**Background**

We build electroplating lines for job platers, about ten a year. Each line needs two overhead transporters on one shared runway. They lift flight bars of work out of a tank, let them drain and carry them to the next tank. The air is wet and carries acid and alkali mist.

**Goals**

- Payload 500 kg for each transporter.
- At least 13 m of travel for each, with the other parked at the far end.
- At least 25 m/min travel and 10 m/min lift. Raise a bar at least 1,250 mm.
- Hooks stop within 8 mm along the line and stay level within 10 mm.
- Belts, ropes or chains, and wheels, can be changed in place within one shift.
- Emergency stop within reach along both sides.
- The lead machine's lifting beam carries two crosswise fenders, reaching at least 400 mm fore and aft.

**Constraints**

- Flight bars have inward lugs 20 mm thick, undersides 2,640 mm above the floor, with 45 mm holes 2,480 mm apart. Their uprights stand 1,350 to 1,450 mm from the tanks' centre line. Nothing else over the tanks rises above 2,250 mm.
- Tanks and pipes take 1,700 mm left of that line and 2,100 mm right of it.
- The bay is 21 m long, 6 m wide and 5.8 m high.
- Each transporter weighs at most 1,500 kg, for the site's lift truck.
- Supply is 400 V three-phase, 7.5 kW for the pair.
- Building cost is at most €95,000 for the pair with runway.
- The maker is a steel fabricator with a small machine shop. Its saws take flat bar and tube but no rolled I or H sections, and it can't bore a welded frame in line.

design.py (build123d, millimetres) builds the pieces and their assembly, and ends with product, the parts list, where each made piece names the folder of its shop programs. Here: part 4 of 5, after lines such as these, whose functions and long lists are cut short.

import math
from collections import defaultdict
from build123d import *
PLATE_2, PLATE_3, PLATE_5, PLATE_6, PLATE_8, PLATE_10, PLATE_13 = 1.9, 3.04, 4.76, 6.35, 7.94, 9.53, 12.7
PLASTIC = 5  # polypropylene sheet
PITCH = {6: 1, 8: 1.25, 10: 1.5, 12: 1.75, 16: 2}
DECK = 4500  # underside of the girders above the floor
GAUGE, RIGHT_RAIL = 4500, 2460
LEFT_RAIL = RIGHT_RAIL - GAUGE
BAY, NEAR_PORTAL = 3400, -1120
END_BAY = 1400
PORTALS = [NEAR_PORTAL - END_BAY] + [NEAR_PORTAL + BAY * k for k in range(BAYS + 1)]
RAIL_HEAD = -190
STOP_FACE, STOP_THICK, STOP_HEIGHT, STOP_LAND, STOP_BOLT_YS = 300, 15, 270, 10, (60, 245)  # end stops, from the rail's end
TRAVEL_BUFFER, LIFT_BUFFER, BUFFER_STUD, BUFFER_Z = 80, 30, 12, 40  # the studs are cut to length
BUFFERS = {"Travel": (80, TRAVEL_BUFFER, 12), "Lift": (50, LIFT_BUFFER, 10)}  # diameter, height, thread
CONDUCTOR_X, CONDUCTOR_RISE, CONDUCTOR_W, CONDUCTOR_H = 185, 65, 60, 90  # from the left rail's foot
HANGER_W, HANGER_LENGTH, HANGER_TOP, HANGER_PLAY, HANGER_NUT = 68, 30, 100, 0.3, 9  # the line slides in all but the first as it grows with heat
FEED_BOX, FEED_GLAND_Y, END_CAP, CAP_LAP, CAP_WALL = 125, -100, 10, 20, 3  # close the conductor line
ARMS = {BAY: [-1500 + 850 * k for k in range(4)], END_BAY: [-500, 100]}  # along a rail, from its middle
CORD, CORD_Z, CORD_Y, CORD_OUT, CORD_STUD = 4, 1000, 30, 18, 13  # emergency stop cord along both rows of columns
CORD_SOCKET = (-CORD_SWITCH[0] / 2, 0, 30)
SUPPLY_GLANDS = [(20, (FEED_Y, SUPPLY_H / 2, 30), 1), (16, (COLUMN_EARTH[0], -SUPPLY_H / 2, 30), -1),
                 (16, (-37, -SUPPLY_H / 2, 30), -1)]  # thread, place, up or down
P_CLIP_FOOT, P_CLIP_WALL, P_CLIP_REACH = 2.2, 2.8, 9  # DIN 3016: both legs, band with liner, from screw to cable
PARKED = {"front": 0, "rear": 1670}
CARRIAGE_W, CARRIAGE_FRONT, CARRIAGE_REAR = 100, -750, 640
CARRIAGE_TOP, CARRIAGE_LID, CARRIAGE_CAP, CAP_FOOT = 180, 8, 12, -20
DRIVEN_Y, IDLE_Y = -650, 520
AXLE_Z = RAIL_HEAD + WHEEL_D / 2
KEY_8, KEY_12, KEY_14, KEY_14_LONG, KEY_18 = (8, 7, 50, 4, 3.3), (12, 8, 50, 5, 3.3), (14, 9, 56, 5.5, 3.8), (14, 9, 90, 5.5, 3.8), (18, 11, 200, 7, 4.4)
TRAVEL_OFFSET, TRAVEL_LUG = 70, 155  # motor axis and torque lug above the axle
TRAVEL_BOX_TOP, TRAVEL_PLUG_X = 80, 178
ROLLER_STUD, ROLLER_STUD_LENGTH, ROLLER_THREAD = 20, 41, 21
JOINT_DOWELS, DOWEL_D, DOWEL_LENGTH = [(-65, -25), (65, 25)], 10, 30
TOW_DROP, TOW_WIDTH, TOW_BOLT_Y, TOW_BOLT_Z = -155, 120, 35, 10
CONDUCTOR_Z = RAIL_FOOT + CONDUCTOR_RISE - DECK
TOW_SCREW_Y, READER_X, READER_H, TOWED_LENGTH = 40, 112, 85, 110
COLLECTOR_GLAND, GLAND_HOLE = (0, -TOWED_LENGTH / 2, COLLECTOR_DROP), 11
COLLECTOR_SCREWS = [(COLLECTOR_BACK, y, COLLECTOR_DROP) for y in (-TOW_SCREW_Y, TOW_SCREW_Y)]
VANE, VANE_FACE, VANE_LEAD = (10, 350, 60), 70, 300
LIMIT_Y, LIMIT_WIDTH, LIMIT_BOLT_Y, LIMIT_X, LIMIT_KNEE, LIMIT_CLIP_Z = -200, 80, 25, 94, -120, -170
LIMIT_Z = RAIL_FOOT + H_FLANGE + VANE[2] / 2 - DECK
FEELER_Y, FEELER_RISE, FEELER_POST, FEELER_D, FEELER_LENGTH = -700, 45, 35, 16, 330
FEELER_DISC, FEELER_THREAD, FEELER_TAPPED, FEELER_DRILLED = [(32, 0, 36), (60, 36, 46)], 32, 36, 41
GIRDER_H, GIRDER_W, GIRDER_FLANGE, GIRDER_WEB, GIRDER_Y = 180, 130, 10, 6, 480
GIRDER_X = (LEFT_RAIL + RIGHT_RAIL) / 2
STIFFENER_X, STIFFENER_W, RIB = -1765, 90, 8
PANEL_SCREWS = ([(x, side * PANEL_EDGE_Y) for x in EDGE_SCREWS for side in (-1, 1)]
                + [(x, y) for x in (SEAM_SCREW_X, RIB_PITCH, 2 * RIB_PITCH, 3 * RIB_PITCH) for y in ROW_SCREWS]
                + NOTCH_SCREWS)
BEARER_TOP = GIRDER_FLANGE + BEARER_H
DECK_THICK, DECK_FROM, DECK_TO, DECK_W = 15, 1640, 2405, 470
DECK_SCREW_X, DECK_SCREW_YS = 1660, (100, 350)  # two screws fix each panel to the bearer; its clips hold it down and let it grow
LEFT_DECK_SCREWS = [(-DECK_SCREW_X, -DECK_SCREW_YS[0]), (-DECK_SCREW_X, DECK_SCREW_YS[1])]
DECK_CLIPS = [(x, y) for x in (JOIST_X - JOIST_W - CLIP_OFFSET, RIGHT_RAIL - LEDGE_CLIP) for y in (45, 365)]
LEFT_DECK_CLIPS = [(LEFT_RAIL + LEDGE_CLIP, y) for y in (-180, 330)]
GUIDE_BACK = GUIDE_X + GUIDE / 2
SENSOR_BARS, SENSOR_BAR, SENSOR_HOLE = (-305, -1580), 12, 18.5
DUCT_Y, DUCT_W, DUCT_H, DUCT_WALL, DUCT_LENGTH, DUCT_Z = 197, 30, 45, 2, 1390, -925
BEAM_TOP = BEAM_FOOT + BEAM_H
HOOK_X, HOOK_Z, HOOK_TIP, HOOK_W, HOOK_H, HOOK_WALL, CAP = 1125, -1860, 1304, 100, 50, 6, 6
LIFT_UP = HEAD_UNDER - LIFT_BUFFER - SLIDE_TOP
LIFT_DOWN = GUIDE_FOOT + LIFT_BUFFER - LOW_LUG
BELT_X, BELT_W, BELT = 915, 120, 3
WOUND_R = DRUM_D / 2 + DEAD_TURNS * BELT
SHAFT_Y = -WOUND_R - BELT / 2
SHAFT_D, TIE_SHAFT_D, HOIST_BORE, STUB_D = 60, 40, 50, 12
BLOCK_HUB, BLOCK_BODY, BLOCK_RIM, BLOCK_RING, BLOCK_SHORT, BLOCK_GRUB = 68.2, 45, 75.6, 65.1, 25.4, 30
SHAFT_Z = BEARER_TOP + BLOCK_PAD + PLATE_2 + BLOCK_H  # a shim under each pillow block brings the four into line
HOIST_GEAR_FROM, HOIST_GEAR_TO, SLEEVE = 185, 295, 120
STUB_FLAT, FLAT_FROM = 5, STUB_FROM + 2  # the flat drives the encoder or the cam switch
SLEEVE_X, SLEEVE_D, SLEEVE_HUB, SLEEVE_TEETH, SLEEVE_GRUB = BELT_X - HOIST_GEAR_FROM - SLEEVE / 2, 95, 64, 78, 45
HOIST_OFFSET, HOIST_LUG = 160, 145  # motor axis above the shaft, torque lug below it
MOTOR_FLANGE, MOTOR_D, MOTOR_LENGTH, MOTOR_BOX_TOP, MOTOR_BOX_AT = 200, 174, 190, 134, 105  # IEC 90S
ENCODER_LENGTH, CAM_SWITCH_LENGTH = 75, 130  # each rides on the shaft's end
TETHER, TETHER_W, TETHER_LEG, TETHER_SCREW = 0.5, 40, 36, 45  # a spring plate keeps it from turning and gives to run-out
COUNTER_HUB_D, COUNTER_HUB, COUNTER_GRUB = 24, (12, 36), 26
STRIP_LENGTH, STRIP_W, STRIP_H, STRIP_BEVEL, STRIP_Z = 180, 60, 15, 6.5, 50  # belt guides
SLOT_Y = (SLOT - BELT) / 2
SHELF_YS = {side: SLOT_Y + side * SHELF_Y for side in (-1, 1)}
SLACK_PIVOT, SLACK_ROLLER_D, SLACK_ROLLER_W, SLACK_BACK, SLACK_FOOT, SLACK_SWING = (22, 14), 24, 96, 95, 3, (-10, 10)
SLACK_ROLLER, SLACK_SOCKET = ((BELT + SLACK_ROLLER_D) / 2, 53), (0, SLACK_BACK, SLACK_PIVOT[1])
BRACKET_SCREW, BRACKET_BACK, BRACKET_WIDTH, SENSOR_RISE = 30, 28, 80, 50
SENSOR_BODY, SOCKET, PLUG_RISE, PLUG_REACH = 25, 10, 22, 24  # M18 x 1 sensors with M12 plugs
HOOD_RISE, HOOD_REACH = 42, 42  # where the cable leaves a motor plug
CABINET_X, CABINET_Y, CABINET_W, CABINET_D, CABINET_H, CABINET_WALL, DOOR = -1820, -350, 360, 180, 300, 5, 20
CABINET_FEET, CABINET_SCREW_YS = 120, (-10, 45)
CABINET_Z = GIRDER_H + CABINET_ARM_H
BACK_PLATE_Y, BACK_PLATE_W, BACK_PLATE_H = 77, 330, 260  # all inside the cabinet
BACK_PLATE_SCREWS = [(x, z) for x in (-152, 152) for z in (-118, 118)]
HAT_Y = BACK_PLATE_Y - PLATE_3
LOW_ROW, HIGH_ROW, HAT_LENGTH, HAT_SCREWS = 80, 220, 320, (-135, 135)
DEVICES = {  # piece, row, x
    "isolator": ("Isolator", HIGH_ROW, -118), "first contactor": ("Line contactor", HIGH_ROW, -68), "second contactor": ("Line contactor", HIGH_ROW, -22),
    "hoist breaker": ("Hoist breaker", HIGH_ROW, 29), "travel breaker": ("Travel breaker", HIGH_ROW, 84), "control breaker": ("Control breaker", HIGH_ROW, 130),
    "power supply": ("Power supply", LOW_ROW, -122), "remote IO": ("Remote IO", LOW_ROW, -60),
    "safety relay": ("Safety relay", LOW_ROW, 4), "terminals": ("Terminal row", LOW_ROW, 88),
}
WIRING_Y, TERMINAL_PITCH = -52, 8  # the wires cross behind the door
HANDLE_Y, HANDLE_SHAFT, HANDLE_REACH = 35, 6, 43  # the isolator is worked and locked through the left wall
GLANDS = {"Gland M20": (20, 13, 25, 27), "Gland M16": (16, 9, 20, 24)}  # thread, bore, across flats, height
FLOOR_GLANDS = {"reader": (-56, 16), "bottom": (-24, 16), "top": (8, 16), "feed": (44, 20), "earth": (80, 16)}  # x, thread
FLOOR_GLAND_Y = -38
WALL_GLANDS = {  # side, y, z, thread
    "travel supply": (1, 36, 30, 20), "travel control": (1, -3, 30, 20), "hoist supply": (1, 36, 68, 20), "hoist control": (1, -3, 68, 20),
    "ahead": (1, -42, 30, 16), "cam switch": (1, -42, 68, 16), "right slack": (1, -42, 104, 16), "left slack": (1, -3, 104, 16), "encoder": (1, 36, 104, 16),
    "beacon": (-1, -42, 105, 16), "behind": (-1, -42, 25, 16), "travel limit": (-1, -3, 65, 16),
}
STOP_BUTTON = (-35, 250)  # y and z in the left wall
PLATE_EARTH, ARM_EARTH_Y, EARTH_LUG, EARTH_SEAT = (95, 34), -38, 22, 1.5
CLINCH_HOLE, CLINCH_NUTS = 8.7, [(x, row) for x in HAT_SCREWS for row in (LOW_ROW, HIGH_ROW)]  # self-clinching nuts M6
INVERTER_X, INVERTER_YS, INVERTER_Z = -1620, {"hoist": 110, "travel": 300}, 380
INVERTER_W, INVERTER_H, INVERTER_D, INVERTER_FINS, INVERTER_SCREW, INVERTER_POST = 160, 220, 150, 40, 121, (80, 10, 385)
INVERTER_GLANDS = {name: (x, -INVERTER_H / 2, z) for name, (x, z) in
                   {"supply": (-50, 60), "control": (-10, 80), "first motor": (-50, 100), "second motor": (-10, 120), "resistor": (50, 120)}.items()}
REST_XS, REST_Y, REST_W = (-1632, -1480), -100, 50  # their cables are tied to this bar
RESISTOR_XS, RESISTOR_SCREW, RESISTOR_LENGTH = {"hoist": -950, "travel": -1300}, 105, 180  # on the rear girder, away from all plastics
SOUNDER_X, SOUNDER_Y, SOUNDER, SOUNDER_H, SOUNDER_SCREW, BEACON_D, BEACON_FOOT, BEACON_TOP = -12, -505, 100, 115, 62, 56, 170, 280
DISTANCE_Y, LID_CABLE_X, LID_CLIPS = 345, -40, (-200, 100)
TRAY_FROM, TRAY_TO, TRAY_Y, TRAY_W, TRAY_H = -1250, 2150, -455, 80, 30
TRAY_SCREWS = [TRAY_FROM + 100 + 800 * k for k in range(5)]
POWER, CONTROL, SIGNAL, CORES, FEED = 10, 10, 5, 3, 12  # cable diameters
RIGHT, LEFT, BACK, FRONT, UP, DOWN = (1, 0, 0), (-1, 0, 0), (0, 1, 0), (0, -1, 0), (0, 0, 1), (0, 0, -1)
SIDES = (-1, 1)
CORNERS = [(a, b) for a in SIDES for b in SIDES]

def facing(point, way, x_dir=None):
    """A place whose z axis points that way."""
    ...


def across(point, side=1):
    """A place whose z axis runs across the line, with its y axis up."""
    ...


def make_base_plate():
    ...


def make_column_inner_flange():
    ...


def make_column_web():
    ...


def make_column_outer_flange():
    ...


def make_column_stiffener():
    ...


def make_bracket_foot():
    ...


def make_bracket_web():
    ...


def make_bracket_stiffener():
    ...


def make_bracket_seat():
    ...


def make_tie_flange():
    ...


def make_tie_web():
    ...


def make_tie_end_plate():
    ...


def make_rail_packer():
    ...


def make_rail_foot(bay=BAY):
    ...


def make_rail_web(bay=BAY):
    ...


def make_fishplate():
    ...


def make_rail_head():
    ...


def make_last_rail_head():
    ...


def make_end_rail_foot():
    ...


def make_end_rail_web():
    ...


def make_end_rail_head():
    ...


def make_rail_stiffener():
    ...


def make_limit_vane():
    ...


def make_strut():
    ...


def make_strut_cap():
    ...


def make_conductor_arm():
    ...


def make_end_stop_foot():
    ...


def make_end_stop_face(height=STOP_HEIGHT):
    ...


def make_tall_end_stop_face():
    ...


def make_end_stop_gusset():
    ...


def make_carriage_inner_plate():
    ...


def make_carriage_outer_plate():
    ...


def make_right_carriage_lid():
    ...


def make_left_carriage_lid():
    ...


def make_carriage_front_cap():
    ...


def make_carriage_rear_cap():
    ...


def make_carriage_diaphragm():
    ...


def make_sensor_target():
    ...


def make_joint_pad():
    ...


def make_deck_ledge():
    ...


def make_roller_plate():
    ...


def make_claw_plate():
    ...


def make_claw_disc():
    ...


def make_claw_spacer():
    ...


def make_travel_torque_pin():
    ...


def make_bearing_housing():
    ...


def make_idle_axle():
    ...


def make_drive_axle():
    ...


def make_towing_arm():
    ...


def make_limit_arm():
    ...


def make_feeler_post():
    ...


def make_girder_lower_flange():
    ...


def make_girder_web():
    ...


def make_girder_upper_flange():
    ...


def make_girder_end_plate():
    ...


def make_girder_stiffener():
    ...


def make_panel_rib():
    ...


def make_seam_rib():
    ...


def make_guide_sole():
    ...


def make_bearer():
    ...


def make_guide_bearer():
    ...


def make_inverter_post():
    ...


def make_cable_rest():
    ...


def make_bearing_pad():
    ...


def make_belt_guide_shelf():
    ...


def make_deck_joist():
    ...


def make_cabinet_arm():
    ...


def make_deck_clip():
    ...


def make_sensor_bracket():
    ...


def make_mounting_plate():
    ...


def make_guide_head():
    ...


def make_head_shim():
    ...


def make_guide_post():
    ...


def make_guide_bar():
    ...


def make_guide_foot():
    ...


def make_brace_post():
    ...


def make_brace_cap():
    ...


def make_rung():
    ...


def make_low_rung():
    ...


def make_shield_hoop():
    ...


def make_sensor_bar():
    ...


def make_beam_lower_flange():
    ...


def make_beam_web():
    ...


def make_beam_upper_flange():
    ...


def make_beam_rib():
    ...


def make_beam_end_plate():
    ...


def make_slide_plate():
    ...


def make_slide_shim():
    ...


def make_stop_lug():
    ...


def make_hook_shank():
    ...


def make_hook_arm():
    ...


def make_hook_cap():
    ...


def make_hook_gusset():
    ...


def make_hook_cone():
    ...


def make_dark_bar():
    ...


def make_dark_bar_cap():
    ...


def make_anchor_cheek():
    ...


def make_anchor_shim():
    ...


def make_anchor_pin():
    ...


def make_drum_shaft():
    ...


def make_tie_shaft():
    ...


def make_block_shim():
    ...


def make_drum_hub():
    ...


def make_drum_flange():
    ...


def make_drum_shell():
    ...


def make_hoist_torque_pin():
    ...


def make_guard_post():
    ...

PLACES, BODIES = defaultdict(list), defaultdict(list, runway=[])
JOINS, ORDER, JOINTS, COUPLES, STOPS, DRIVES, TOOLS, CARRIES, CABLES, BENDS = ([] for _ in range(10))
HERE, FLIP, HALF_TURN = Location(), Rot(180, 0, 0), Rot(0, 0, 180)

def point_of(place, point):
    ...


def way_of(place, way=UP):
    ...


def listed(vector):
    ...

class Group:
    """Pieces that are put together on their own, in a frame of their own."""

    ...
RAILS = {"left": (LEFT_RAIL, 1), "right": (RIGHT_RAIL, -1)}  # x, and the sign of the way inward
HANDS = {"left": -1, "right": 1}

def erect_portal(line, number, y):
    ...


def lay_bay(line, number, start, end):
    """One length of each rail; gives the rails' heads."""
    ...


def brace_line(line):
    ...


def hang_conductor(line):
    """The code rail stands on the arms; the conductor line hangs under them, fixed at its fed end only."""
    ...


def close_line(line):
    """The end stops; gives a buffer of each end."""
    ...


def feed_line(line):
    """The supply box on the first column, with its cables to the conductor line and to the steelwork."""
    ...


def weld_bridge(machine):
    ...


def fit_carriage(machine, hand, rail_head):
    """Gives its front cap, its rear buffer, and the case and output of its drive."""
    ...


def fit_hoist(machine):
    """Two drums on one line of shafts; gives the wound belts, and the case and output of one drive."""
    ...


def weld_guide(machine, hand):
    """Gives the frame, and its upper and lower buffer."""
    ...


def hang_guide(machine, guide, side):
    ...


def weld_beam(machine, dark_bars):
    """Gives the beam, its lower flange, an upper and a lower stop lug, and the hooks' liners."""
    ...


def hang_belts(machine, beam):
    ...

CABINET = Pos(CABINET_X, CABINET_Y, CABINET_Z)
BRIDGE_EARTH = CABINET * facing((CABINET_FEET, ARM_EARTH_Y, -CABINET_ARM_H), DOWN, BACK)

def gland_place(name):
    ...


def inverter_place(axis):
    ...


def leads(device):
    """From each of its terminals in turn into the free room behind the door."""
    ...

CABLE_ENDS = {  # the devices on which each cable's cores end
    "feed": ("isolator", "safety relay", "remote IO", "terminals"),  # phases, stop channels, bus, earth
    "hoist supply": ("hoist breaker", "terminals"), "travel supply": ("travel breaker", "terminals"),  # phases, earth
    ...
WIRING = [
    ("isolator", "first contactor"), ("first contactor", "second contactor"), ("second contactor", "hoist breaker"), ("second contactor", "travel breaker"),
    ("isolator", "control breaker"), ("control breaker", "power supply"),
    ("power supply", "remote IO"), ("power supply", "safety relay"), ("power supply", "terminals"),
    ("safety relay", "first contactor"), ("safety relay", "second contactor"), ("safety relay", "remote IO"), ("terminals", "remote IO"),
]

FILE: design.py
def fit_cabinet(machine):
    cabinet = machine.group("cabinet", CABINET)
    cabinet.put("Cabinet", HERE)
    for name, (*_, thread) in {**FLOOR_GLANDS, **WALL_GLANDS}.items():
        cabinet.put(f"Gland M{thread}", gland_place(name), way=way_of(gland_place(name)), travel=20)
    machine.fit(cabinet)
    for piece, z in (("Sealing washer", CABINET_WALL), ("Screw M8x16", CABINET_WALL + 1)):
        machine.screw(piece, [point_of(CABINET, (side * CABINET_FEET, y, z)) for side in SIDES for y in CABINET_SCREW_YS])

    panel = cabinet.group("panel")
    plate = panel.put("Mounting plate", facing((0, BACK_PLATE_Y, CABINET_H / 2), FRONT, RIGHT))
    panel.put("Clinch nut", *[facing((x, BACK_PLATE_Y, z), BACK) for x, z in CLINCH_NUTS], way=BACK, travel=20, press=plate)
    hats = {row: panel.put("Top-hat rail", facing((0, HAT_Y, row), FRONT, RIGHT), way=FRONT) for row in (LOW_ROW, HIGH_ROW)}
    panel.screw("Screw M6x10", [(x, HAT_Y - 1, row) for x in HAT_SCREWS for row in hats], FRONT)
    for piece, row, x in DEVICES.values():
        panel.put(piece, facing((x, HAT_Y, row), FRONT, RIGHT), way=RIGHT, travel=HAT_LENGTH + 20, clamp=hats[row])
    earth = facing((PLATE_EARTH[0], HAT_Y, PLATE_EARTH[1]), FRONT, LEFT)
    panel.earth_point(earth)
    panel.screw("Earth nut", [point_of(earth, (0, 0, -PLATE_3))], BACK)
    machine.fit(panel, FRONT)
    machine.screw("Screw M6x12", [point_of(CABINET, (x, HAT_Y, CABINET_H / 2 + z)) for x, z in BACK_PLATE_SCREWS], FRONT, 160)
    machine.screw("Stop button", [point_of(CABINET, (-CABINET_W / 2, *STOP_BUTTON))], LEFT, 50)
    machine.screw("Stop button nut", [point_of(CABINET, (CABINET_WALL - CABINET_W / 2, *STOP_BUTTON))], RIGHT, 50)
    machine.put("Isolator handle", CABINET * across((-CABINET_W / 2, HANDLE_Y, HIGH_ROW), -1), way=LEFT, travel=60)
    machine.put("Cabinet door", CABINET * facing((0, DOOR - CABINET_D / 2, CABINET_H / 2), FRONT, RIGHT), way=FRONT)

    free = {device: leads(device) for device in DEVICES}
    for a, b in WIRING:
        cabinet.cable(CORES, *next(free[a]), *next(free[b])[::-1], finish="blue plastic")
    for name, devices in CABLE_ENDS.items():
        way_in = [point_of(gland_place(name), (0, 0, z)) for z in (-8, -24)]
        if way_in[1].Y > FLOOR_GLAND_Y:  # forward along the wall first
            way_in.append((way_in[1].X, WIRING_Y, way_in[1].Z))
        for device in devices:
            cabinet.cable(CORES, *way_in, *next(free[device])[::-1], finish="green plastic" if name == "earth" else "blue plastic")
    for side in SIDES:  # two channels
        y, z = STOP_BUTTON[0] + 5 * side, STOP_BUTTON[1]
        cabinet.cable(CORES, (40 - CABINET_W / 2, y, z), (-110, y, z), *next(free["safety relay"])[::-1], finish="red plastic")
    cabinet.cable(CORES, *[point_of(earth, (x, 0, z)) for x, z in ((EARTH_LUG, CORES), (EARTH_LUG + 20, CORES), (EARTH_LUG + 20, HAT_Y - WIRING_Y))],
                  *next(free["terminals"])[::-1], finish="green plastic")


def fit_electrics(machine):
    machine.put("Cable tray", Pos(TRAY_FROM, TRAY_Y, GIRDER_H))
    machine.screw("Panel screw", [(x, TRAY_Y, GIRDER_H + DUCT_WALL) for x in TRAY_SCREWS])
    for axis, x in RESISTOR_XS.items():
        inverter = machine.group(f"{axis} inverter", inverter_place(axis))
        inverter.put(f"{axis.title()} inverter", HERE)
        inverter.screw("Gland M20", INVERTER_GLANDS.values(), FRONT)
        machine.fit(inverter, RIGHT)
        machine.screw("Screw M8x16", [point_of(inverter_place(axis), (0, side * INVERTER_SCREW, 4)) for side in SIDES], RIGHT)
        machine.put("Braking resistor", Pos(x, -TRAY_Y, GIRDER_H))
        machine.screw("Screw M6x12", [(x + side * RESISTOR_SCREW, -TRAY_Y, GIRDER_H + 4) for side in SIDES])
    tow = machine.group("towing arm", Pos(LEFT_RAIL, 0, 0))
    tow.put("Towing arm", HERE)
    tow.put("Code reader", Pos(READER_X, 0, TOW_DROP), way=DOWN)
    tow.screw("Screw M6x12", [(READER_X, side * TOW_SCREW_Y, TOW_DROP + PLATE_5) for side in SIDES])
    collector = Pos(CONDUCTOR_X, 0, CONDUCTOR_Z)
    tow.put("Current collector", collector, way=DOWN)
    tow.screw("Screw M6x12", [point_of(collector, (x + PLATE_5, y, z)) for x, y, z in COLLECTOR_SCREWS], RIGHT)
    tow.put("Sensor plug", facing((READER_X, -TOWED_LENGTH / 2, TOW_DROP - 25), FRONT, UP), way=FRONT, travel=20)
    tow.screw("Gland M20", [point_of(collector, COLLECTOR_GLAND)], FRONT)
    machine.fit(tow, DOWN)
    machine.put("Bolt M8x16", *[across((LEFT_RAIL + CARRIAGE_W / 2 + PLATE_5, side * TOW_BOLT_Y, TOW_BOLT_Z)) for side in SIDES], path=[(80, 0, 0), (0, 0, 300)])
    outside = Pos(LEFT_RAIL, LIMIT_Y, 0) * HALF_TURN
    limit = machine.group("limit arm", outside)
    limit.put("Limit arm", HERE)
    limit.sensor("Travel limit switch", facing((LIMIT_X, 0, LIMIT_Z), LEFT, UP), PLATE_5)
    limit.clip_cable(SIGNAL, across((LIMIT_X, -SIGNAL / 2 - P_CLIP_REACH, LIMIT_CLIP_Z)))
    machine.fit(limit, LEFT)
    machine.screw("Bolt M8x16", [point_of(outside, (CARRIAGE_W / 2 + PLATE_5, side * LIMIT_BOLT_Y, TOW_BOLT_Z)) for side in SIDES], LEFT)
    machine.earth_point(BRIDGE_EARTH)
    fit_cabinet(machine)
    lid = Pos(LEFT_RAIL, 0, CARRIAGE_TOP)
    sounder = lid * Pos(SOUNDER_X, SOUNDER_Y, 0)
    machine.unit([("Sounder", sounder), ("Beacon", sounder)])
    machine.screw("Screw M6x12", [point_of(sounder, (0, side * SOUNDER_SCREW, 4)) for side in SIDES])
    machine.put("Sensor plug", sounder * facing((-20, SOUNDER / 2, 70), BACK, UP), way=BACK, travel=15)
    for x, inward in RAILS.values():
        bracket = Pos(x, inward * DISTANCE_Y, CARRIAGE_TOP) * Rot(0, 0, -90 * inward)
        machine.put("Sensor bracket", bracket)
        machine.screw("Screw M6x12", [point_of(bracket, (0, side * BRACKET_SCREW, PLATE_3)) for side in SIDES])
        machine.sensor("Ultrasonic sensor", bracket * facing((BRACKET_BACK, 0, SENSOR_RISE), LEFT, (0, -inward, 0)), PLATE_3)
    machine.clip_cable(SIGNAL, *[lid * Pos(LID_CABLE_X + SIGNAL / 2 + P_CLIP_REACH, y, 0) * HALF_TURN for y in LID_CLIPS])
    rod = lid * facing((0, FEELER_Y + FEELER_POST / 2, FEELER_RISE), BACK)
    machine.put("Feeler rod", rod, way=FRONT)
    machine.put("Feeler nut", rod * Pos(0, 0, -FEELER_POST) * FLIP, way=FRONT, travel=FEELER_LENGTH)
    tip = rod * Pos(0, 0, FEELER_THREAD - FEELER_LENGTH)
    machine.put("Feeler nut", tip, way=FRONT, travel=60)
    machine.put("Feeler disc", tip * FLIP, way=FRONT, travel=50)


def at_gland(name, distance=-8):
    return point_of(CABINET * gland_place(name), (0, 0, distance))


GEAR_FACE, IN_TRAY, OVER_TRAY = BELT_X + HOIST_GEAR_TO - 1, GIRDER_H + 11, GIRDER_H + 80


def lay_drive_cables(machine):
    """They drop from the inverters' glands and run forward in two layers."""
    def run(axis, gland, d, level, y, *corners):
        start = point_of(inverter_place(axis), INVERTER_GLANDS[gland])
        machine.cable(d, start + (0, 0, GLAND_HOLE), (start.X, start.Y, level), (start.X, y, level), *corners)

    def travel_plug(x, z):
        y, entry = -GIRDER_Y - GIRDER_W / 2 - 22, AXLE_Z + TRAVEL_OFFSET + TRAVEL_BOX_TOP + HOOD_RISE
        return (x, y, z), (x, y, entry), (x, DRIVEN_Y + HOOD_REACH - 12, entry)

    def hoist_plug(side, z):
        x, y = side * (GEAR_FACE + MOTOR_BOX_AT), SHAFT_Y - MOTOR_BOX_TOP - HOOD_RISE
        return (x, y, z), (x, y, SHAFT_Z + HOIST_OFFSET - HOOD_REACH + 12)

    def tray(lane, to):
        return (TRAY_FROM - 150, TRAY_Y + lane + 50, IN_TRAY), (TRAY_FROM - 60, TRAY_Y + lane, IN_TRAY), (to, TRAY_Y + lane, IN_TRAY)

    lower, upper, on_girder = BEARER_TOP + RIB + POWER / 2, BEARER_TOP + RIB + 1.5 * POWER, GIRDER_H + 15
    for axis, level in (("travel", lower), ("hoist", upper)):
        for gland, d in (("supply", POWER), ("control", CONTROL)):
            end = at_gland(f"{axis} {gland}")
            run(axis, gland, d, level, REST_Y - 60, (INVERTER_X + INVERTER_GLANDS[gland][2], end.Y, end.Z), end)
        x = RESISTOR_XS[axis] - RESISTOR_LENGTH / 2
        run(axis, "resistor", POWER, on_girder, INVERTER_YS[axis] + 115, (x - 30, -TRAY_Y, on_girder), (x, -TRAY_Y, on_girder))
    drop = (CABINET_X - 90, -290)
    run("travel", "first motor", POWER, lower, drop[1], (*drop, lower), (*drop, -45), *travel_plug(LEFT_RAIL + TRAVEL_PLUG_X, -45))
    run("travel", "second motor", POWER, lower, -290, *tray(30, TRAY_TO + 50), *travel_plug(RIGHT_RAIL - TRAVEL_PLUG_X, GIRDER_H + 14))
    run("hoist", "first motor", POWER, upper, -300, *tray(18, GEAR_FACE - 30), (GEAR_FACE + MOTOR_BOX_AT, TRAY_Y + 18, OVER_TRAY), *hoist_plug(1, OVER_TRAY))
    run("hoist", "second motor", POWER, upper, -200, *hoist_plug(-1, upper))


def lay_cables(machine):
    def run(name, d, *corners, **finish):
        machine.cable(d, at_gland(name), *corners, **finish)

    def tray(name, lane, x, z):
        """Along the tray, and up out of it to x and z."""
        return at_gland(name, 80), (TRAY_FROM - 180, TRAY_Y + lane, IN_TRAY), (x - 100, TRAY_Y + lane, IN_TRAY), (x, TRAY_Y + lane, z)

    past_drum, behind = BELT_X + 82, SENSOR_BODY + PLUG_RISE
    entry = Vector(LEFT_RAIL + CONDUCTOR_X, 0, CONDUCTOR_Z) + COLLECTOR_GLAND
    run("feed", FEED, at_gland("feed", CABINET_Z - entry.Z), entry - (0, 80, 0), entry + (0, GLAND_HOLE, 0))
    run("earth", SIGNAL, at_gland("earth", 70), *[point_of(BRIDGE_EARTH, (EARTH_LUG + x, 0, z)) for x, z in ((30, 50), (30, CORES), (0, CORES))], finish="green plastic")
    reader = (LEFT_RAIL + READER_X, -TOWED_LENGTH / 2 - PLUG_RISE)
    run("reader", SIGNAL, at_gland("reader", CABINET_Z + 100), (*reader, -100), (*reader, TOW_DROP - 25 + PLUG_REACH))
    x = -GEAR_FACE - ENCODER_LENGTH - PLUG_RISE
    run("encoder", SIGNAL, at_gland("encoder", 200), (x, SHAFT_Y - 110, SHAFT_Z), (x, SHAFT_Y - PLUG_REACH, SHAFT_Z))
    x = GEAR_FACE + CAM_SWITCH_LENGTH + PLUG_RISE
    run("cam switch", SIGNAL, *tray("cam switch", -26, x, SHAFT_Z), (x, SHAFT_Y - PLUG_REACH, SHAFT_Z))
    y, z = SLACK_BACK + PLUG_RISE, STRIP_Z + STRIP_H + SLACK_PIVOT[1]
    for (hand, side), lane in zip(HANDS.items(), (-12, -19)):
        x = side * past_drum
        run(f"{hand} slack", SIGNAL, *tray(f"{hand} slack", lane, x, OVER_TRAY), (x, -330, OVER_TRAY), (x, -330, z), (x, y, z), (side * (BELT_X + PLUG_REACH), y, z))
    for name, z, y in zip(("top", "bottom"), SENSOR_BARS, (-DUCT_Y - 5, -DUCT_Y + 5)):
        plug, floor = -GUIDE_BACK - SENSOR_BAR - behind, -GUIDE_BACK - SENSOR_BAR - 20
        run(name, SIGNAL, at_gland(name, CABINET_Z + 60), (floor, y, DUCT_Z + DUCT_LENGTH / 2 + 30), (floor, y, z + 40),
            (plug - 12, y, z), (plug - 12, -130, z), (plug, -60, z), (plug, -PLUG_REACH, z))
    x, y = LEFT_RAIL + SOUNDER_X - 20, SOUNDER_Y + SOUNDER / 2 + PLUG_RISE
    turn = at_gland("beacon", CABINET_X - CABINET_W / 2 - x)
    run("beacon", SIGNAL, turn, (x, y, turn.Z), (x, y, CARRIAGE_TOP + 70 + PLUG_REACH))
    y, z = DISTANCE_Y - BRACKET_BACK - behind, CARRIAGE_TOP + SENSOR_RISE
    x, low = LEFT_RAIL + LID_CABLE_X, CARRIAGE_TOP + P_CLIP_WALL + SIGNAL / 2
    run("behind", SIGNAL, at_gland("behind", 80), (x, -280, low), (x, y - 110, low), (LEFT_RAIL - 52, y, z), (LEFT_RAIL - PLUG_REACH, y, z))
    run("ahead", SIGNAL, *tray("ahead", -33, TRAY_TO + 100, z), (RIGHT_RAIL - 70, -y, z), (RIGHT_RAIL - PLUG_REACH, -y, z))
    x, plug = LEFT_RAIL - LIMIT_X - P_CLIP_WALL - SIGNAL / 2, LEFT_RAIL - LIMIT_X - behind
    run("travel limit", SIGNAL, at_gland("travel limit", CABINET_X - CABINET_W / 2 - x), (x, LIMIT_Y, TOW_BOLT_Z), (x, LIMIT_Y, LIMIT_CLIP_Z - 25),
        (plug, LIMIT_Y, LIMIT_Z + 50), (plug, LIMIT_Y, LIMIT_Z + PLUG_REACH))


def lay_decks(machine):
    for side, turn in ((1, HERE), (-1, Pos(0, 0, DECK_THICK) * FLIP)):
        machine.put("Deck panel", Pos(0, 0, BEARER_TOP) * turn, path=[(0, 0, DECK_THICK + 2), (0, -side * 200, 0), (0, 0, 300)])
    machine.put("Left deck panel", Pos(0, 0, BEARER_TOP), path=[(0, 0, 5), (0, 10, 0), (0, 0, 400)])
    clips = LEFT_DECK_CLIPS + [(x, side * y) for x, y in DECK_CLIPS for side in SIDES]
    for x, y in clips:
        machine.put("Deck clip", Pos(x, y, BEARER_TOP), path=[(0, 0, -15), (math.copysign(30, -x), 0, 0), (0, 0, -200)])
        machine.screw("Long panel screw", [(x, y, BEARER_TOP + DECK_THICK)])
    screws = LEFT_DECK_SCREWS + [(DECK_SCREW_X, side * y) for y in DECK_SCREW_YS for side in SIDES]
    machine.screw("Long panel screw", [(x, y, BEARER_TOP + DECK_THICK) for x, y in screws])


def build_transporter(name, heads):
    """Gives the machine, a front cap and a rear buffer."""
    machine = Group(name, Pos(0, PARKED[name], DECK), f"{name} bridge")
    travel, lift = f"{name} travel", f"{name} lift"
    JOINTS.append({"name": travel, "type": "slide", "on": "runway", "moves": machine.body, "at": [GIRDER_X, PARKED[name], DECK + RAIL_HEAD], "axis": list(BACK), **TRAVELS[name]})
    weld_bridge(machine)
    for hand in RAILS:
        cap, buffer, travel_drive = fit_carriage(machine, hand, heads[1 + (PARKED[name] + DRIVEN_Y - NEAR_PORTAL) // BAY][hand])
    machine.put("Belt guide", *[Pos(side * BELT_X, SLOT_Y, STRIP_Z) * HALF_TURN for side in SIDES])
    machine.screw("Long panel screw", [(a * BELT_X + b * BRACKET_SCREW, SHELF_YS[-1], STRIP_Z + STRIP_H) for a, b in CORNERS], travel=200)
    turns, hoist_drive = fit_hoist(machine)
    for side in SIDES:
        machine.put("Ceiling panel", Rot(0, 0, 90 - 90 * side) * Pos(0, 0, -PLASTIC), way=DOWN)
        machine.screw("Panel screw", [(side * x, y, -PLASTIC) for x, y in PANEL_SCREWS], DOWN)
    hang_guide(machine, weld_guide(machine, "left")[0], -1)
    beam, flange, lugs, liners = weld_beam(machine, dark_bars=name == "front")
    machine.fit(beam, RIGHT)
    guide, buffers = weld_guide(machine, "right")
    hang_guide(machine, guide, 1)
    belts = hang_belts(machine, beam.body)
    fit_electrics(machine)
    lay_drive_cables(machine)
    lay_cables(machine)
    if name == "front":
        lay_decks(machine)

    JOINTS.append({"name": lift, "type": "slide", "on": machine.body, "moves": beam.body, "at": [0, PARKED[name], DECK + BEAM_TOP], "axis": list(UP), "range": [LIFT_DOWN, LIFT_UP]})
    STOPS.extend({"joint": lift, "at": at, "between": [lug, stop]} for at, lug, stop in zip((LIFT_UP, LIFT_DOWN), lugs, buffers))
    # Belt and belt turns are one webbing, fast to the drum and wound on it; the radius grows by two layers over the stroke
    COUPLES.append({"follows": f"{name} drums", "drive": lift, "ratio": 180 / (math.pi * WOUND_R), "friction": True, "between": [turns[1], belts[1]]})
    SLINGS.extend([belt, beam.body, machine.body] for belt in belts)
    # Travel: 2 x 2.6 N m x 29 x 0.95 on a radius of 100. Lift: 2 x 7.4 N m x 85 x 0.94 on the full drum's radius of 117, where the inverter caps it.
    # The travel brakes give 725 N a wheel and the ramp of 0.5 m/s2 needs 590, under the 740 N that the lightest wheel grips with when wet
    DRIVES.append({"joint": travel, "by": travel_drive, "rated": 1400, "peak": 2100, "speed": 495, "brake": True})
    DRIVES.append({"joint": lift, "by": hoist_drive, "rated": 10100, "peak": 10100, "speed": 198, "brake": True})
    TOOLS.append({"on": flange, "at": [0, PARKED[name], DECK + HOOK_Z + HOOK_H / 2 + PLASTIC], "payload_kg": PAYLOAD})
    CARRIES.append({"on": liners, "newtons": round(PAYLOAD * 9.81)})
    return machine, cap, buffer


# Each runs from an end stop until it meets the other, parked at the far end
TO_FRONT = PORTALS[0] + STOP_FACE + TRAVEL_BUFFER - PARKED["front"] - CARRIAGE_FRONT
TO_REAR = PORTALS[-1] - STOP_FACE - 2 * TRAVEL_BUFFER - PARKED["rear"] - CARRIAGE_REAR
BETWEEN = PARKED["rear"] + CARRIAGE_FRONT - PARKED["front"] - CARRIAGE_REAR - TRAVEL_BUFFER
TRAVELS = {"front": {"range": [TO_FRONT, TO_REAR + BETWEEN], "after": {"rear travel": TO_REAR}},
           "rear": {"range": [TO_FRONT - BETWEEN, TO_REAR], "after": {"front travel": TO_FRONT}}}
VANE_YS = [PARKED[name] + end + LIMIT_Y - side * (VANE_LEAD - VANE[1] / 2) for name, end, side in zip(PARKED, (TO_FRONT, TO_REAR), SIDES)]
SLINGS, PAYLOAD = [], 500


def build_line():
    line = Group("runway", HERE, "runway")
    for number, y in enumerate(PORTALS, 1):
        erect_portal(line, number, y)
    heads = [lay_bay(line, number, *ends) for number, ends in enumerate(zip(PORTALS, PORTALS[1:]), 1)]
    brace_line(line)
    hang_conductor(line)
    front, front_cap, _ = build_transporter("front", heads)
    rear, _, rear_buffer = build_transporter("rear", heads)
    for machine in (rear, front):  # rolled in from the open end of the rails
        line.fit(machine, FRONT, PARKED[machine.name] - PORTALS[0] + 1000)
    ends = close_line(line)
    feed_line(line)
    STOPS.append({"joint": "front travel", "at": TO_FRONT, "between": [front_cap, ends["front"]]})
    STOPS.append({"joint": "rear travel", "at": TO_REAR, "between": [rear_buffer, ends["rear"]]})
    ORDER.extend(line.steps)


# ---------------------------------------------------------------- what each piece is

S235, S355, STAINLESS = "mild steel S235", "structural steel S355", "stainless steel 316"
YELLOW, ORANGE, NAVY, DRIVE_BLUE = "#ead306 paint", "#c4401a paint", "#17356f paint", "#2c74ab paint"


def made(material, finish, *names):
    return {name: {"folder": name.lower().replace(" ", "_"), "material": material, "finish": finish} for name in names}


def bought(what, material, finish, grams, threads=()):
    return {"bought": what, "material": material, "finish": finish, "grams": grams, **({"threads": list(threads)} if threads else {})}


def threads(d, points, way, length, male=False, pitch=None):
    return [{"male": male, "d": d, "pitch": pitch or PITCH[d], "from": list(point), "to": listed(Vector(point) + Vector(way) * length)} for point in points]


def socket_thread(point, way):
    return threads(12, [point], way, SOCKET, True, 1)


TRAVEL_DRIVE = "parallel-shaft gearbox 29:1 with motor 400 V 0.37 kW 1370 rpm, thermistor, brake 2.5 N m, hollow shaft 30, plug connector, IP55"
HOIST_DRIVE = "parallel-shaft gearbox 85:1 with motor 400 V 1.1 kW 1420 rpm, thermistor, brake 16 N m, hollow shaft 50, plug connector, IP55"
WHEEL = "drive wheel 200 x 70, polyurethane on cast iron, bore 50 H7 with keyway, 1200 kg"
AXLE_BEARING = "self-aligning ball bearing 2208-2RS 40 x 80 x 23"
TRACK_ROLLER = "stud-type track roller KRE 52, sealed, cylindrical 52 x 24, stud M20 x 1.5 with eccentric collar 24 x 18, 22 kN static"
COUPLING = "steel gear coupling, one half rigid, 50 crowned teeth, bores 40 with keyway and set screw, 900 N m"
SLACK_SWITCH = "slack-belt switch 24 V with sprung roller lever, 20 N at the roller, 2 NC, IP67"
PILLOW_BLOCK = "pillow block ball bearing UCP212, sealed, for a shaft of 60"
LIFTING_BELT = "polyester webbing lifting belt 120 x 3, 60 kN, with two sewn eyes"
RUBBER_BUFFERS = {kind: f"rubber buffer {d} x {height} with stud M{thread}" for kind, (d, height, thread) in BUFFERS.items()}
ENCODER = "absolute multiturn encoder 24 V, hollow shaft 12 with flat and set screw, spring tether, IP65"
CAM_SWITCH = "geared cam limit switch 24 V, four cams, hollow shaft 12 with flat and set screw, spring tether, IP65"
ENCLOSURE = "polyester enclosure 360 x 300 x 180 with framed door, IP55"
SIGNAL_UNIT = "sounder with LED beacon 24 V 5 W, IP65"
EMERGENCY_STOP = "mushroom emergency stop button 22 mm, IP65, 2 NC"
SUPPLY = "supply box 400 V 20 A with inlet, isolator switch, fuses, 24 V supply, safety relay with two pulsed outputs, and emergency stop"
SENSOR_THREADS = threads(18, [(0, 0, -SENSOR_BODY)], UP, SENSOR_BODY + 20, True, 1) + socket_thread((0, 0, -SENSOR_BODY), DOWN)
HUB_THREAD = threads(4, [(0, COUNTER_HUB_D / 2, COUNTER_GRUB)], FRONT, COUNTER_HUB_D / 2 - STUB_FLAT, pitch=0.7)
DEVICE_KINDS = {
    "Power supply": ("power supply 400 V to 24 V 2.5 A, current limited", 350),
    "Remote IO": ("remote I/O controller 24 V, 16 inputs, 8 outputs, two SSI ports", 300),
    "Isolator": ("isolator switch 3-pole 400 V 25 A, side operated", 220),
    "Hoist breaker": ("circuit breaker 3-pole 400 V C13", 330),
    "Travel breaker": ("circuit breaker 3-pole 400 V C6", 330),
    "Control breaker": ("circuit breaker 2-pole 400 V C2", 220),
    "Safety relay": ("safety relay 24 V, six two-channel inputs, one of them isolated, four safe outputs, contactor feedback", 280),
    "Line contactor": ("contactor 3-pole 400 V 12 A with mirror contact, coil 24 V", 260),
    "Terminal row": ("row of twenty three-level terminal blocks 2.5 mm2 with earth terminals", 270),
}

PIECES = {
    **made(S235, NAVY, "Base plate", "Column inner flange", "Column web", "Column outer flange", "Bracket foot", "Bracket web", "Bracket seat",
           "Bracket stiffener", "Column stiffener", "Tie flange", "Tie web", "Tie end plate", "Strut", "Strut cap"),
    **made(S235, ORANGE, "Rail foot", "Rail web", "Rail head", "End rail foot", "End rail web", "End rail head", "Last rail head",
           "Rail stiffener", "Fishplate", "Limit vane", "Conductor arm", "End stop foot", "End stop face", "Tall end stop face", "End stop gusset"),
    **made(S235, YELLOW, "Carriage inner plate", "Carriage outer plate", "Left carriage lid", "Right carriage lid", "Carriage front cap",
           "Carriage rear cap", "Carriage diaphragm", "Joint pad", "Deck ledge", "Roller plate", "Claw plate", "Feeler post", "Sensor target",
           "Girder lower flange", "Girder web", "Girder upper flange", "Girder end plate", "Girder stiffener", "Panel rib", "Seam rib",
           "Guide sole", "Bearer", "Guide bearer", "Bearing pad", "Belt guide shelf", "Guard post", "Deck joist", "Cabinet arm", "Inverter post", "Cable rest",
           "Guide head", "Guide post", "Guide foot", "Brace post", "Brace cap", "Rung", "Low rung", "Shield hoop", "Sensor bar",
           "Beam lower flange", "Beam web", "Beam upper flange", "Beam rib", "Beam end plate", "Slide plate", "Stop lug",
           "Hook shank", "Hook arm", "Hook cap", "Hook gusset", "Anchor cheek", "Drum flange", "Drum shell"),
    **made(S355, YELLOW, "Travel torque pin", "Hoist torque pin", "Hook cone", "Drum hub"),

    **made(S235, "#654547 paint", "Dark bar", "Dark bar cap"),
    **made(S235, "zinc steel", "Claw disc", "Rail packer"),
    **made("galvanised steel DX51D", "zinc steel", "Mounting plate"),
    **made("steel C45", "zinc steel", "Bearing housing"),
    **made("steel C45", "blackened steel", "Guide bar", "Tie shaft"),
    **made("alloy steel 42CrMo4", "blackened steel", "Idle axle", "Drive axle", "Drum shaft"),
    **made(STAINLESS, "stainless steel", "Towing arm", "Limit arm", "Sensor bracket", "Claw spacer", "Deck clip", "Anchor pin",
           "Anchor shim", "Head shim", "Slide shim", "Block shim"),
    **made("PP", "#b3b1a0 plastic", "Ceiling panel"),
    **made("PP", "#a9c5e3 plastic", "Deck panel", "Left deck panel"),
    **made("PP", "#dde3ea plastic", "Shield", "Hoist guard", "Hook liner", "Shank liner", "Feeler disc"),
    **made("PVC", "#dde3ea plastic", "Cable duct", "Cable tray"),
    **made("HDPE", "#e8e6d8 plastic", "Guide shoe", "Belt guide"),
    # Bolts, cap screws and the rod are of grade 8.8; all that go into tapped metal get thread locker
    **{f"Bolt {size}": {"bought": f"ISO4017 {size}"} for size in ("M6x16", "M8x16", "M12x25", "M12x60", "M12x80", "M16x30", "M16x50")},
    **{f"Screw {size}": {"bought": f"ISO4762 {size}"} for size in ("M8x16", "M8x40", "M12x25", "M12x35", "M12x40", "M12x160")},
    **{f"Screw {size}": {"bought": f"ISO7380 {size}"} for size in ("M6x10", "M6x12")},
    "Bar screw": {"bought": "ISO4762 M6x12"},
    "Liner screw": {"bought": "ISO10642 M6x12"},
    **{f"Set screw {size}": {"bought": f"ISO4026 {size}"} for size in ("M4x6", "M10x12")},
    "Lock nut M12": {"bought": "ISO7040 M12"},
    "Feeler nut": {"bought": f"ISO4032 M{FEELER_D}"},
    "Feeler rod": {"bought": f"ROD M{FEELER_D}x{FEELER_LENGTH}"},
    **{f"Washer {size}": {"bought": f"ISO7089 {size}"} for size in ("M8", "M12", "M16", "M20")},
    "Rail washer": bought("hardened clamping washer DIN 6340 M12, 35 x 5", "steel C45", "zinc steel", 33),
    "Sealing washer": bought("bonded seal washer M8, 8.7 x 14 x 1", "zinc steel", "zinc steel", 0.7),
    "Clinch nut": {"bought": "CLINCH M6"},
    **{f"P-clip {d}": bought(f"stainless cable clamp DIN 3016 {d} x 15, lined, M6", "stainless steel", "stainless steel", 6 + d / 2) for d in (SIGNAL, FEED)},
    "Earth screw": {"bought": "ISO7380 M6x10"},
    "Earth nut": {"bought": "ISO4032 M6"},
    "Earth lug": bought("ring terminal M6 for 4 mm2, with toothed lock washer", "copper", "tin", 3),
    "Dowel": {"bought": f"ISO2338 {DOWEL_D}x{DOWEL_LENGTH}"},
    "Guide roller": bought(TRACK_ROLLER, "bearing steel 100Cr6", "zinc steel", 270),
    "Guide roller stud": bought(TRACK_ROLLER, "bearing steel 100Cr6", "zinc steel", 200, threads(ROLLER_STUD, [(0, 0, ROLLER_STUD_LENGTH)], DOWN, ROLLER_THREAD, True, 1.5)),
    "Guide roller nut": bought("thin nut ISO8675 M20 x 1.5", "zinc steel", "zinc steel", 35, threads(ROLLER_STUD, [(0, 0, 0)], UP, 10, pitch=1.5)),
    **{name: bought(f"stainless button screw M6 x {length} with captive washer 17", "stainless steel", "#4a4a44 paint", grams, threads(6, [(0, 0, 0)], DOWN, length, True))
       for name, length, grams in (("Panel screw", 12, 6), ("Long panel screw", 25, 9))},
    **{f"Key {w}x{length}": bought(f"parallel key DIN6885 A {w} x {h} x {length}, steel C45", "steel C45", "bright steel", round(w * h * length * 0.0075))
       for w, h, length, *_ in (KEY_8, KEY_12, KEY_14, KEY_14_LONG, KEY_18)},
    "Circlip 30": bought("shaft circlip DIN 471 30 x 1.5, groove 28.6 x 1.6", "spring steel", "blackened spring steel", 3.3),
    "Circlip 50": bought("shaft circlip DIN 471 50 x 2, groove 47 x 2.15", "spring steel", "blackened spring steel", 10),
    **{f"{kind} buffer plate": bought(RUBBER_BUFFERS[kind], "zinc steel", "zinc steel", grams, threads(BUFFERS[kind][2], [(0, 0, 0)], DOWN, BUFFER_STUD, True))
       for kind, grams in (("Travel", 130), ("Lift", 54))},
    **{f"{kind} buffer": bought(RUBBER_BUFFERS[kind], "rubber", "black rubber", grams) for kind, grams in (("Travel", 445), ("Lift", 60))},
    "Wheel centre": bought(WHEEL, "cast iron", "#c9ccd2 paint", 7000),
    "Wheel tread": bought(WHEEL, "polyurethane", "#d9d6d2 plastic", 720),
    "Axle bearing outer ring": bought(AXLE_BEARING, "bearing steel 100Cr6 with rubber seals", "bright steel", 240),
    "Axle bearing inner ring": bought(AXLE_BEARING, "bearing steel 100Cr6", "bright steel", 260),
    "Travel gearbox": bought(TRAVEL_DRIVE, "cast iron", DRIVE_BLUE, 5200),
    "Travel gear output": bought(TRAVEL_DRIVE, "steel", "steel", 1400),
    "Travel motor": bought(TRAVEL_DRIVE, "aluminium, copper and steel", "#1b4670 paint", 4800),
    "Travel brake": bought(TRAVEL_DRIVE, "steel", "zinc steel", 1100),
    "Travel motor cowl": bought(TRAVEL_DRIVE, "mild steel", DRIVE_BLUE, 450),
    "Travel torque bush": bought(TRAVEL_DRIVE, "rubber", "black rubber", 18),
    "Travel motor plug": bought(TRAVEL_DRIVE, "aluminium", "#e6e6ea paint", 250),
    "Hoist gearbox": bought(HOIST_DRIVE, "cast iron", DRIVE_BLUE, 19000, threads(6, [(side * TETHER_SCREW, 0, HOIST_GEAR_TO - 1) for side in SIDES], DOWN, 11)),
    "Hoist gear output": bought(HOIST_DRIVE, "steel", "steel", 6000),
    "Hoist motor": bought(HOIST_DRIVE, "aluminium, copper and steel", DRIVE_BLUE, 12100),
    "Hoist brake": bought(HOIST_DRIVE, "steel", "zinc steel", 2600),
    "Hoist motor cowl": bought(HOIST_DRIVE, "mild steel", DRIVE_BLUE, 850),
    "Hoist torque bush": bought(HOIST_DRIVE, "rubber", "black rubber", 18),
    "Hoist motor plug": bought(HOIST_DRIVE, "aluminium", "#e6e6ea paint", 250),
    "Pillow block": bought(PILLOW_BLOCK, "cast iron", "green paint", 4025),
    "Pillow block inner ring": bought(PILLOW_BLOCK, "bearing steel 100Cr6", "bright steel", 675, threads(10, [(-BLOCK_RIM / 2, 0, BLOCK_GRUB)], RIGHT, (BLOCK_RIM - SHAFT_D) / 2)),
    **{name: bought(COUPLING, "steel C45", "zinc steel", grams, threads(10, [(-SLEEVE_HUB / 2, 0, side * SLEEVE_GRUB)], RIGHT, (SLEEVE_HUB - TIE_SHAFT_D) / 2))
       for name, side, grams in (("Coupling hub", -1, 1050), ("Coupling sleeve", 1, 1850))},
    "Belt": bought(LIFTING_BELT, "fabric", "#35a9e2 fabric", 620),
    "Belt turns": bought(LIFTING_BELT, "fabric", "#35a9e2 fabric", 640),
    "Encoder": bought(ENCODER, "aluminium", "aluminium", 450, socket_thread((0, 0, ENCODER_LENGTH), UP)),
    "Encoder hub": bought(ENCODER, "stainless steel", "stainless steel", 60, HUB_THREAD),
    "Cam switch": bought(CAM_SWITCH, "PA6-GF30", "dark grey plastic", 700, socket_thread((0, 0, CAM_SWITCH_LENGTH), UP)),
    "Cam switch hub": bought(CAM_SWITCH, "stainless steel", "stainless steel", 60, HUB_THREAD),
    "Encoder tether": bought(ENCODER, "stainless spring steel 301", "stainless steel", 18),
    "Cam switch tether": bought(CAM_SWITCH, "stainless spring steel 301", "stainless steel", 18),
    "Slack switch": bought(SLACK_SWITCH, "PA6-GF30", "dark grey plastic", 180, socket_thread(SLACK_SOCKET, BACK)),
    "Slack lever": bought(SLACK_SWITCH, "stainless steel and acetal", "stainless steel", 170),
    "Travel limit switch": bought("inductive safety switch M18 x 1, 24 V, two outputs that open within 8 mm of steel, IP67", "stainless steel", "stainless steel", 60, SENSOR_THREADS),
    "Limit sensor": bought("inductive proximity sensor M18 x 1, 8 mm, 24 V, IP67", "stainless steel", "stainless steel", 60, SENSOR_THREADS),
    "Ultrasonic sensor": bought("ultrasonic distance sensor M18 x 1, 30 to 1300 mm, 24 V, IP67", "stainless steel", "stainless steel", 60, SENSOR_THREADS),
    "Sensor nut": bought("panel nut M18 x 1", "stainless steel", "stainless steel", 7, threads(18, [(0, 0, 0)], UP, 4, pitch=1)),
    "Sensor plug": bought("keyed cable plug M12, angled, 60 V, 4 A", "PA6", "black plastic", 10, threads(12, [(0, 0, 0)], UP, SOCKET, pitch=1)),
    **{name: bought(f"enclosed conductor line 400 V 40 A, nine copper poles, {bay} long", "PVC and copper", "#b9bcb4 plastic", 3 * bay)
       for name, bay in (("Conductor line", BAY), ("End conductor line", END_BAY))},
    **{name: bought(f"{what} for the conductor line, with steel nut M6", "PA6", "#b9bcb4 plastic", 30, threads(6, [(0, 0, HANGER_TOP)], DOWN, HANGER_NUT))
       for name, what in (("Conductor hanger", "sliding hanger"), ("Conductor anchor", "gripping fixed-point clip"))},
    "Conductor joint": bought("joint cover for the conductor line, clip-on, with nine plug-in pole connectors", "PVC and copper", "#b9bcb4 plastic", 190),
    **{name: bought(f"position code rail, {bay} long", "aluminium", "black paint", 1.2 * bay, threads(6, [(0, y, 0) for y in ARMS[bay]], UP, 11))
       for name, bay in (("Code rail", BAY), ("End code rail", END_BAY))},
    "Conductor feed box": bought("end feed terminal box 400 V 40 A for the conductor line, clip-on", "PVC", "#b9bcb4 plastic", 450,
                                 threads(20, [(0, FEED_GLAND_Y, -CAP_WALL)], UP, GLAND_HOLE, pitch=1.5)),
    "Conductor end cap": bought("end cap for the conductor line, clip-on", "PVC", "#b9bcb4 plastic", 70),
    "Current collector": bought("current collector 400 V 25 A, nine brushes on a sprung link, 15 mm of lift and sway", "PA6", "dark grey plastic", 800,
                                threads(6, COLLECTOR_SCREWS, LEFT, 11) + threads(20, [COLLECTOR_GLAND], BACK, GLAND_HOLE, pitch=1.5)),
    "Code reader": bought("position sensor for the code rail, 24 V, SSI", "PA6", "dark grey plastic", 420,
                          threads(6, [(0, side * TOW_SCREW_Y, 0) for side in SIDES], DOWN, 11) + socket_thread((0, -TOWED_LENGTH / 2, -25), FRONT)),
    "Sounder": bought(SIGNAL_UNIT, "ABS", "white plastic", 750, socket_thread((-20, SOUNDER / 2, 70), BACK)),
    "Beacon": bought(SIGNAL_UNIT, "PC", "#b4cde2 plastic", 140),
    "Cabinet": bought(ENCLOSURE, "glass-filled polyester", "#e2e0e6 plastic", 2800,
                      threads(6, [(x, BACK_PLATE_Y, CABINET_H / 2 + z) for x, z in BACK_PLATE_SCREWS], BACK, 11)
                      + threads(20, [(-CABINET_W / 2, HANDLE_Y, HIGH_ROW)], RIGHT, CABINET_WALL, pitch=1.5)
                      + [threads(gland[-1], [listed(gland_place(name).position)], way_of(gland_place(name), DOWN), CABINET_WALL, pitch=1.5)[0]
                         for name, gland in {**FLOOR_GLANDS, **WALL_GLANDS}.items()]),
    "Cabinet door": bought(ENCLOSURE, "glass-filled polyester", "#e2e0e6 plastic", 1100),
    **{name: bought(f"cable gland M{d} x 1.5, nylon, IP68", "PA6", "light grey plastic", d // 2, threads(d, [(0, 0, 0)], DOWN, 8, True, 1.5)) for name, (d, *_) in GLANDS.items()},
    "Top-hat rail": bought("top-hat rail EN 60715 35 x 7.5", "zinc steel", "zinc steel", 115),
    **{name: bought(f"{what}, with rail clip", "PC-ABS V0", "grey plastic", grams) for name, (what, grams) in DEVICE_KINDS.items()},
    "Isolator handle": bought("lockable rotary handle with shaft for the isolator, IP65", "PA6", "red plastic", 60, threads(20, [(0, 0, 0)], DOWN, 8, True, 1.5)),
    **{name: bought(f"wall-mounted frequency inverter 400 V {rating} with heat sink, safe torque off, brake chopper and fused brake rectifier, IP66",
                    "aluminium", "grey paint", grams, threads(20, INVERTER_GLANDS.values(), BACK, GLAND_HOLE, pitch=1.5))
       for name, rating, grams in (("Hoist inverter", "3 kW 7.3 A", 4200), ("Travel inverter", "1.1 kW 3.2 A", 3400))},
    "Braking resistor": bought("braking resistor 150 ohm 200 W with thermal cut-out, in an earthed aluminium case, with screened lead, IP65", "aluminium", "aluminium", 750),
    "Stop button": bought(EMERGENCY_STOP, "PA6", "red plastic", 56, threads(22, [(0, 0, 0)], DOWN, 40, True, 1.5)),
    "Stop button nut": bought(EMERGENCY_STOP, "PA6", "grey plastic", 2, threads(22, [(0, 0, 0)], UP, 6, pitch=1.5)),
    "Supply box": bought(SUPPLY, "PC V0", "light grey plastic", 2500,
                         [threads(d, [point], (0, -side, 0), GLAND_HOLE, pitch=1.5)[0] for d, point, side in SUPPLY_GLANDS]),
    "Supply stop button": bought(SUPPLY, "PA6", "red plastic", 40),
    "Cord switch": bought("pull-cord emergency stop switch 24 V, latching, for 50 m of cord, trips on pull or break, 2 NC, IP67", "PA6-GF30", "yellow plastic", 450,
                          socket_thread(CORD_SOCKET, LEFT)),
    **{name: bought(what, "stainless steel", "stainless steel", grams, threads(8, [(0, 0, 0)], DOWN, CORD_STUD, True))
       for name, what, grams in (("Cord eye", "eye bolt DIN 580 M8", 55), ("Cord pulley", "corner pulley for the pull cord, stud M8", 120))},
}

PIECES["Feeler post"]["threads"] = threads(FEELER_D, [(0, -FEELER_POST / 2, FEELER_RISE)], BACK, FEELER_POST)
PIECES["Feeler disc"]["threads"] = threads(FEELER_D, [(0, 0, 0)], UP, FEELER_TAPPED)


def copies(name, piece):
    return [place * piece for place in PLACES[name]]


if __name__ == "__main__":
    build_line()
    assembly = Compound(children=[
        *copies("Base plate", make_base_plate()),  # Base plate
        *copies("Column inner flange", make_column_inner_flange()),  # Column inner flange
        *copies("Column web", make_column_web()),  # Column web
        *copies("Column outer flange", make_column_outer_flange()),  # Column outer flange
        *copies("Bracket foot", make_bracket_foot()),  # Bracket foot
        *copies("Bracket web", make_bracket_web()),  # Bracket web
        *copies("Bracket seat", make_bracket_seat()),  # Bracket seat
        *copies("Bracket stiffener", make_bracket_stiffener()),  # Bracket stiffener
        *copies("Column stiffener", make_column_stiffener()),  # Column stiffener
        *copies("Tie flange", make_tie_flange()),  # Tie flange
        *copies("Tie web", make_tie_web()),  # Tie web
        *copies("Tie end plate", make_tie_end_plate()),  # Tie end plate
        *copies("Strut", make_strut()),  # Strut
        *copies("Strut cap", make_strut_cap()),  # Strut cap
        *copies("Rail foot", make_rail_foot()),  # Rail foot
        *copies("Rail web", make_rail_web()),  # Rail web
        *copies("Rail head", make_rail_head()),  # Rail head
        *copies("End rail foot", make_end_rail_foot()),  # End rail foot
        *copies("End rail web", make_end_rail_web()),  # End rail web
        *copies("End rail head", make_end_rail_head()),  # End rail head
        *copies("Last rail head", make_last_rail_head()),  # Last rail head
        *copies("Rail stiffener", make_rail_stiffener()),  # Rail stiffener
        *copies("Fishplate", make_fishplate()),  # Fishplate
        *copies("Limit vane", make_limit_vane()),  # Limit vane
        *copies("Conductor arm", make_conductor_arm()),  # Conductor arm
        *copies("End stop foot", make_end_stop_foot()),  # End stop foot
        *copies("End stop face", make_end_stop_face()),  # End stop face
        *copies("Tall end stop face", make_tall_end_stop_face()),  # Tall end stop face
        *copies("End stop gusset", make_end_stop_gusset()),  # End stop gusset
        *copies("Carriage inner plate", make_carriage_inner_plate()),  # Carriage inner plate
        *copies("Carriage outer plate", make_carriage_outer_plate()),  # Carriage outer plate
        *copies("Left carriage lid", make_left_carriage_lid()),  # Left carriage lid
        *copies("Right carriage lid", make_right_carriage_lid()),  # Right carriage lid
        *copies("Carriage front cap", make_carriage_front_cap()),  # Carriage front cap
        *copies("Carriage rear cap", make_carriage_rear_cap()),  # Carriage rear cap
        *copies("Carriage diaphragm", make_carriage_diaphragm()),  # Carriage diaphragm
        *copies("Joint pad", make_joint_pad()),  # Joint pad
        *copies("Deck ledge", make_deck_ledge()),  # Deck ledge
        *copies("Roller plate", make_roller_plate()),  # Roller plate
        *copies("Claw plate", make_claw_plate()),  # Claw plate
        *copies("Feeler post", make_feeler_post()),  # Feeler post
        *copies("Sensor target", make_sensor_target()),  # Sensor target
        *copies("Girder lower flange", make_girder_lower_flange()),  # Girder lower flange
        *copies("Girder web", make_girder_web()),  # Girder web
        *copies("Girder upper flange", make_girder_upper_flange()),  # Girder upper flange
        *copies("Girder end plate", make_girder_end_plate()),  # Girder end plate
        *copies("Girder stiffener", make_girder_stiffener()),  # Girder stiffener
        *copies("Panel rib", make_panel_rib()),  # Panel rib
        *copies("Seam rib", make_seam_rib()),  # Seam rib
        *copies("Guide sole", make_guide_sole()),  # Guide sole
        *copies("Bearer", make_bearer()),  # Bearer
        *copies("Guide bearer", make_guide_bearer()),  # Guide bearer
        *copies("Bearing pad", make_bearing_pad()),  # Bearing pad
        *copies("Belt guide shelf", make_belt_guide_shelf()),  # Belt guide shelf
        *copies("Guard post", make_guard_post()),  # Guard post
        *copies("Deck joist", make_deck_joist()),  # Deck joist
        *copies("Cabinet arm", make_cabinet_arm()),  # Cabinet arm
        *copies("Inverter post", make_inverter_post()),  # Inverter post
        *copies("Cable rest", make_cable_rest()),  # Cable rest
        *copies("Guide head", make_guide_head()),  # Guide head
        *copies("Guide post", make_guide_post()),  # Guide post
        *copies("Guide foot", make_guide_foot()),  # Guide foot
        *copies("Brace post", make_brace_post()),  # Brace post
        *copies("Brace cap", make_brace_cap()),  # Brace cap
        *copies("Rung", make_rung()),  # Rung
        *copies("Low rung", make_low_rung()),  # Low rung
        *copies("Shield hoop", make_shield_hoop()),  # Shield hoop
        *copies("Sensor bar", make_sensor_bar()),  # Sensor bar
        *copies("Beam lower flange", make_beam_lower_flange()),  # Beam lower flange
        *copies("Beam web", make_beam_web()),  # Beam web
        *copies("Beam upper flange", make_beam_upper_flange()),  # Beam upper flange
        *copies("Beam rib", make_beam_rib()),  # Beam rib
        *copies("Beam end plate", make_beam_end_plate()),  # Beam end plate
        *copies("Slide plate", make_slide_plate()),  # Slide plate
        *copies("Stop lug", make_stop_lug()),  # Stop lug
        *copies("Hook shank", make_hook_shank()),  # Hook shank
        *copies("Hook arm", make_hook_arm()),  # Hook arm
        *copies("Hook cap", make_hook_cap()),  # Hook cap
        *copies("Hook gusset", make_hook_gusset()),  # Hook gusset
        *copies("Anchor cheek", make_anchor_cheek()),  # Anchor cheek
        *copies("Drum flange", make_drum_flange()),  # Drum flange
        *copies("Drum shell", make_drum_shell()),  # Drum shell
        *copies("Travel torque pin", make_travel_torque_pin()),  # Travel torque pin
        *copies("Hoist torque pin", make_hoist_torque_pin()),  # Hoist torque pin
        *copies("Hook cone", make_hook_cone()),  # Hook cone
        *copies("Drum hub", make_drum_hub()),  # Drum hub
        *copies("Dark bar", make_dark_bar()),  # Dark bar
        *copies("Dark bar cap", make_dark_bar_cap()),  # Dark bar cap
        *copies("Claw disc", make_claw_disc()),  # Claw disc
        *copies("Rail packer", make_rail_packer()),  # Rail packer
        *copies("Mounting plate", make_mounting_plate()),  # Mounting plate
        *copies("Bearing housing", make_bearing_housing()),  # Bearing housing
        *copies("Guide bar", make_guide_bar()),  # Guide bar
        *copies("Tie shaft", make_tie_shaft()),  # Tie shaft
        *copies("Idle axle", make_idle_axle()),  # Idle axle
        *copies("Drive axle", make_drive_axle()),  # Drive axle
        *copies("Drum shaft", make_drum_shaft()),  # Drum shaft
        *copies("Towing arm", make_towing_arm()),  # Towing arm
        *copies("Limit arm", make_limit_arm()),  # Limit arm
        *copies("Sensor bracket", make_sensor_bracket()),  # Sensor bracket
        *copies("Claw spacer", make_claw_spacer()),  # Claw spacer
        *copies("Deck clip", make_deck_clip()),  # Deck clip
        *copies("Anchor pin", make_anchor_pin()),  # Anchor pin
        *copies("Anchor shim", make_anchor_shim()),  # Anchor shim
        *copies("Head shim", make_head_shim()),  # Head shim
        *copies("Slide shim", make_slide_shim()),  # Slide shim
        *copies("Block shim", make_block_shim()),  # Block shim
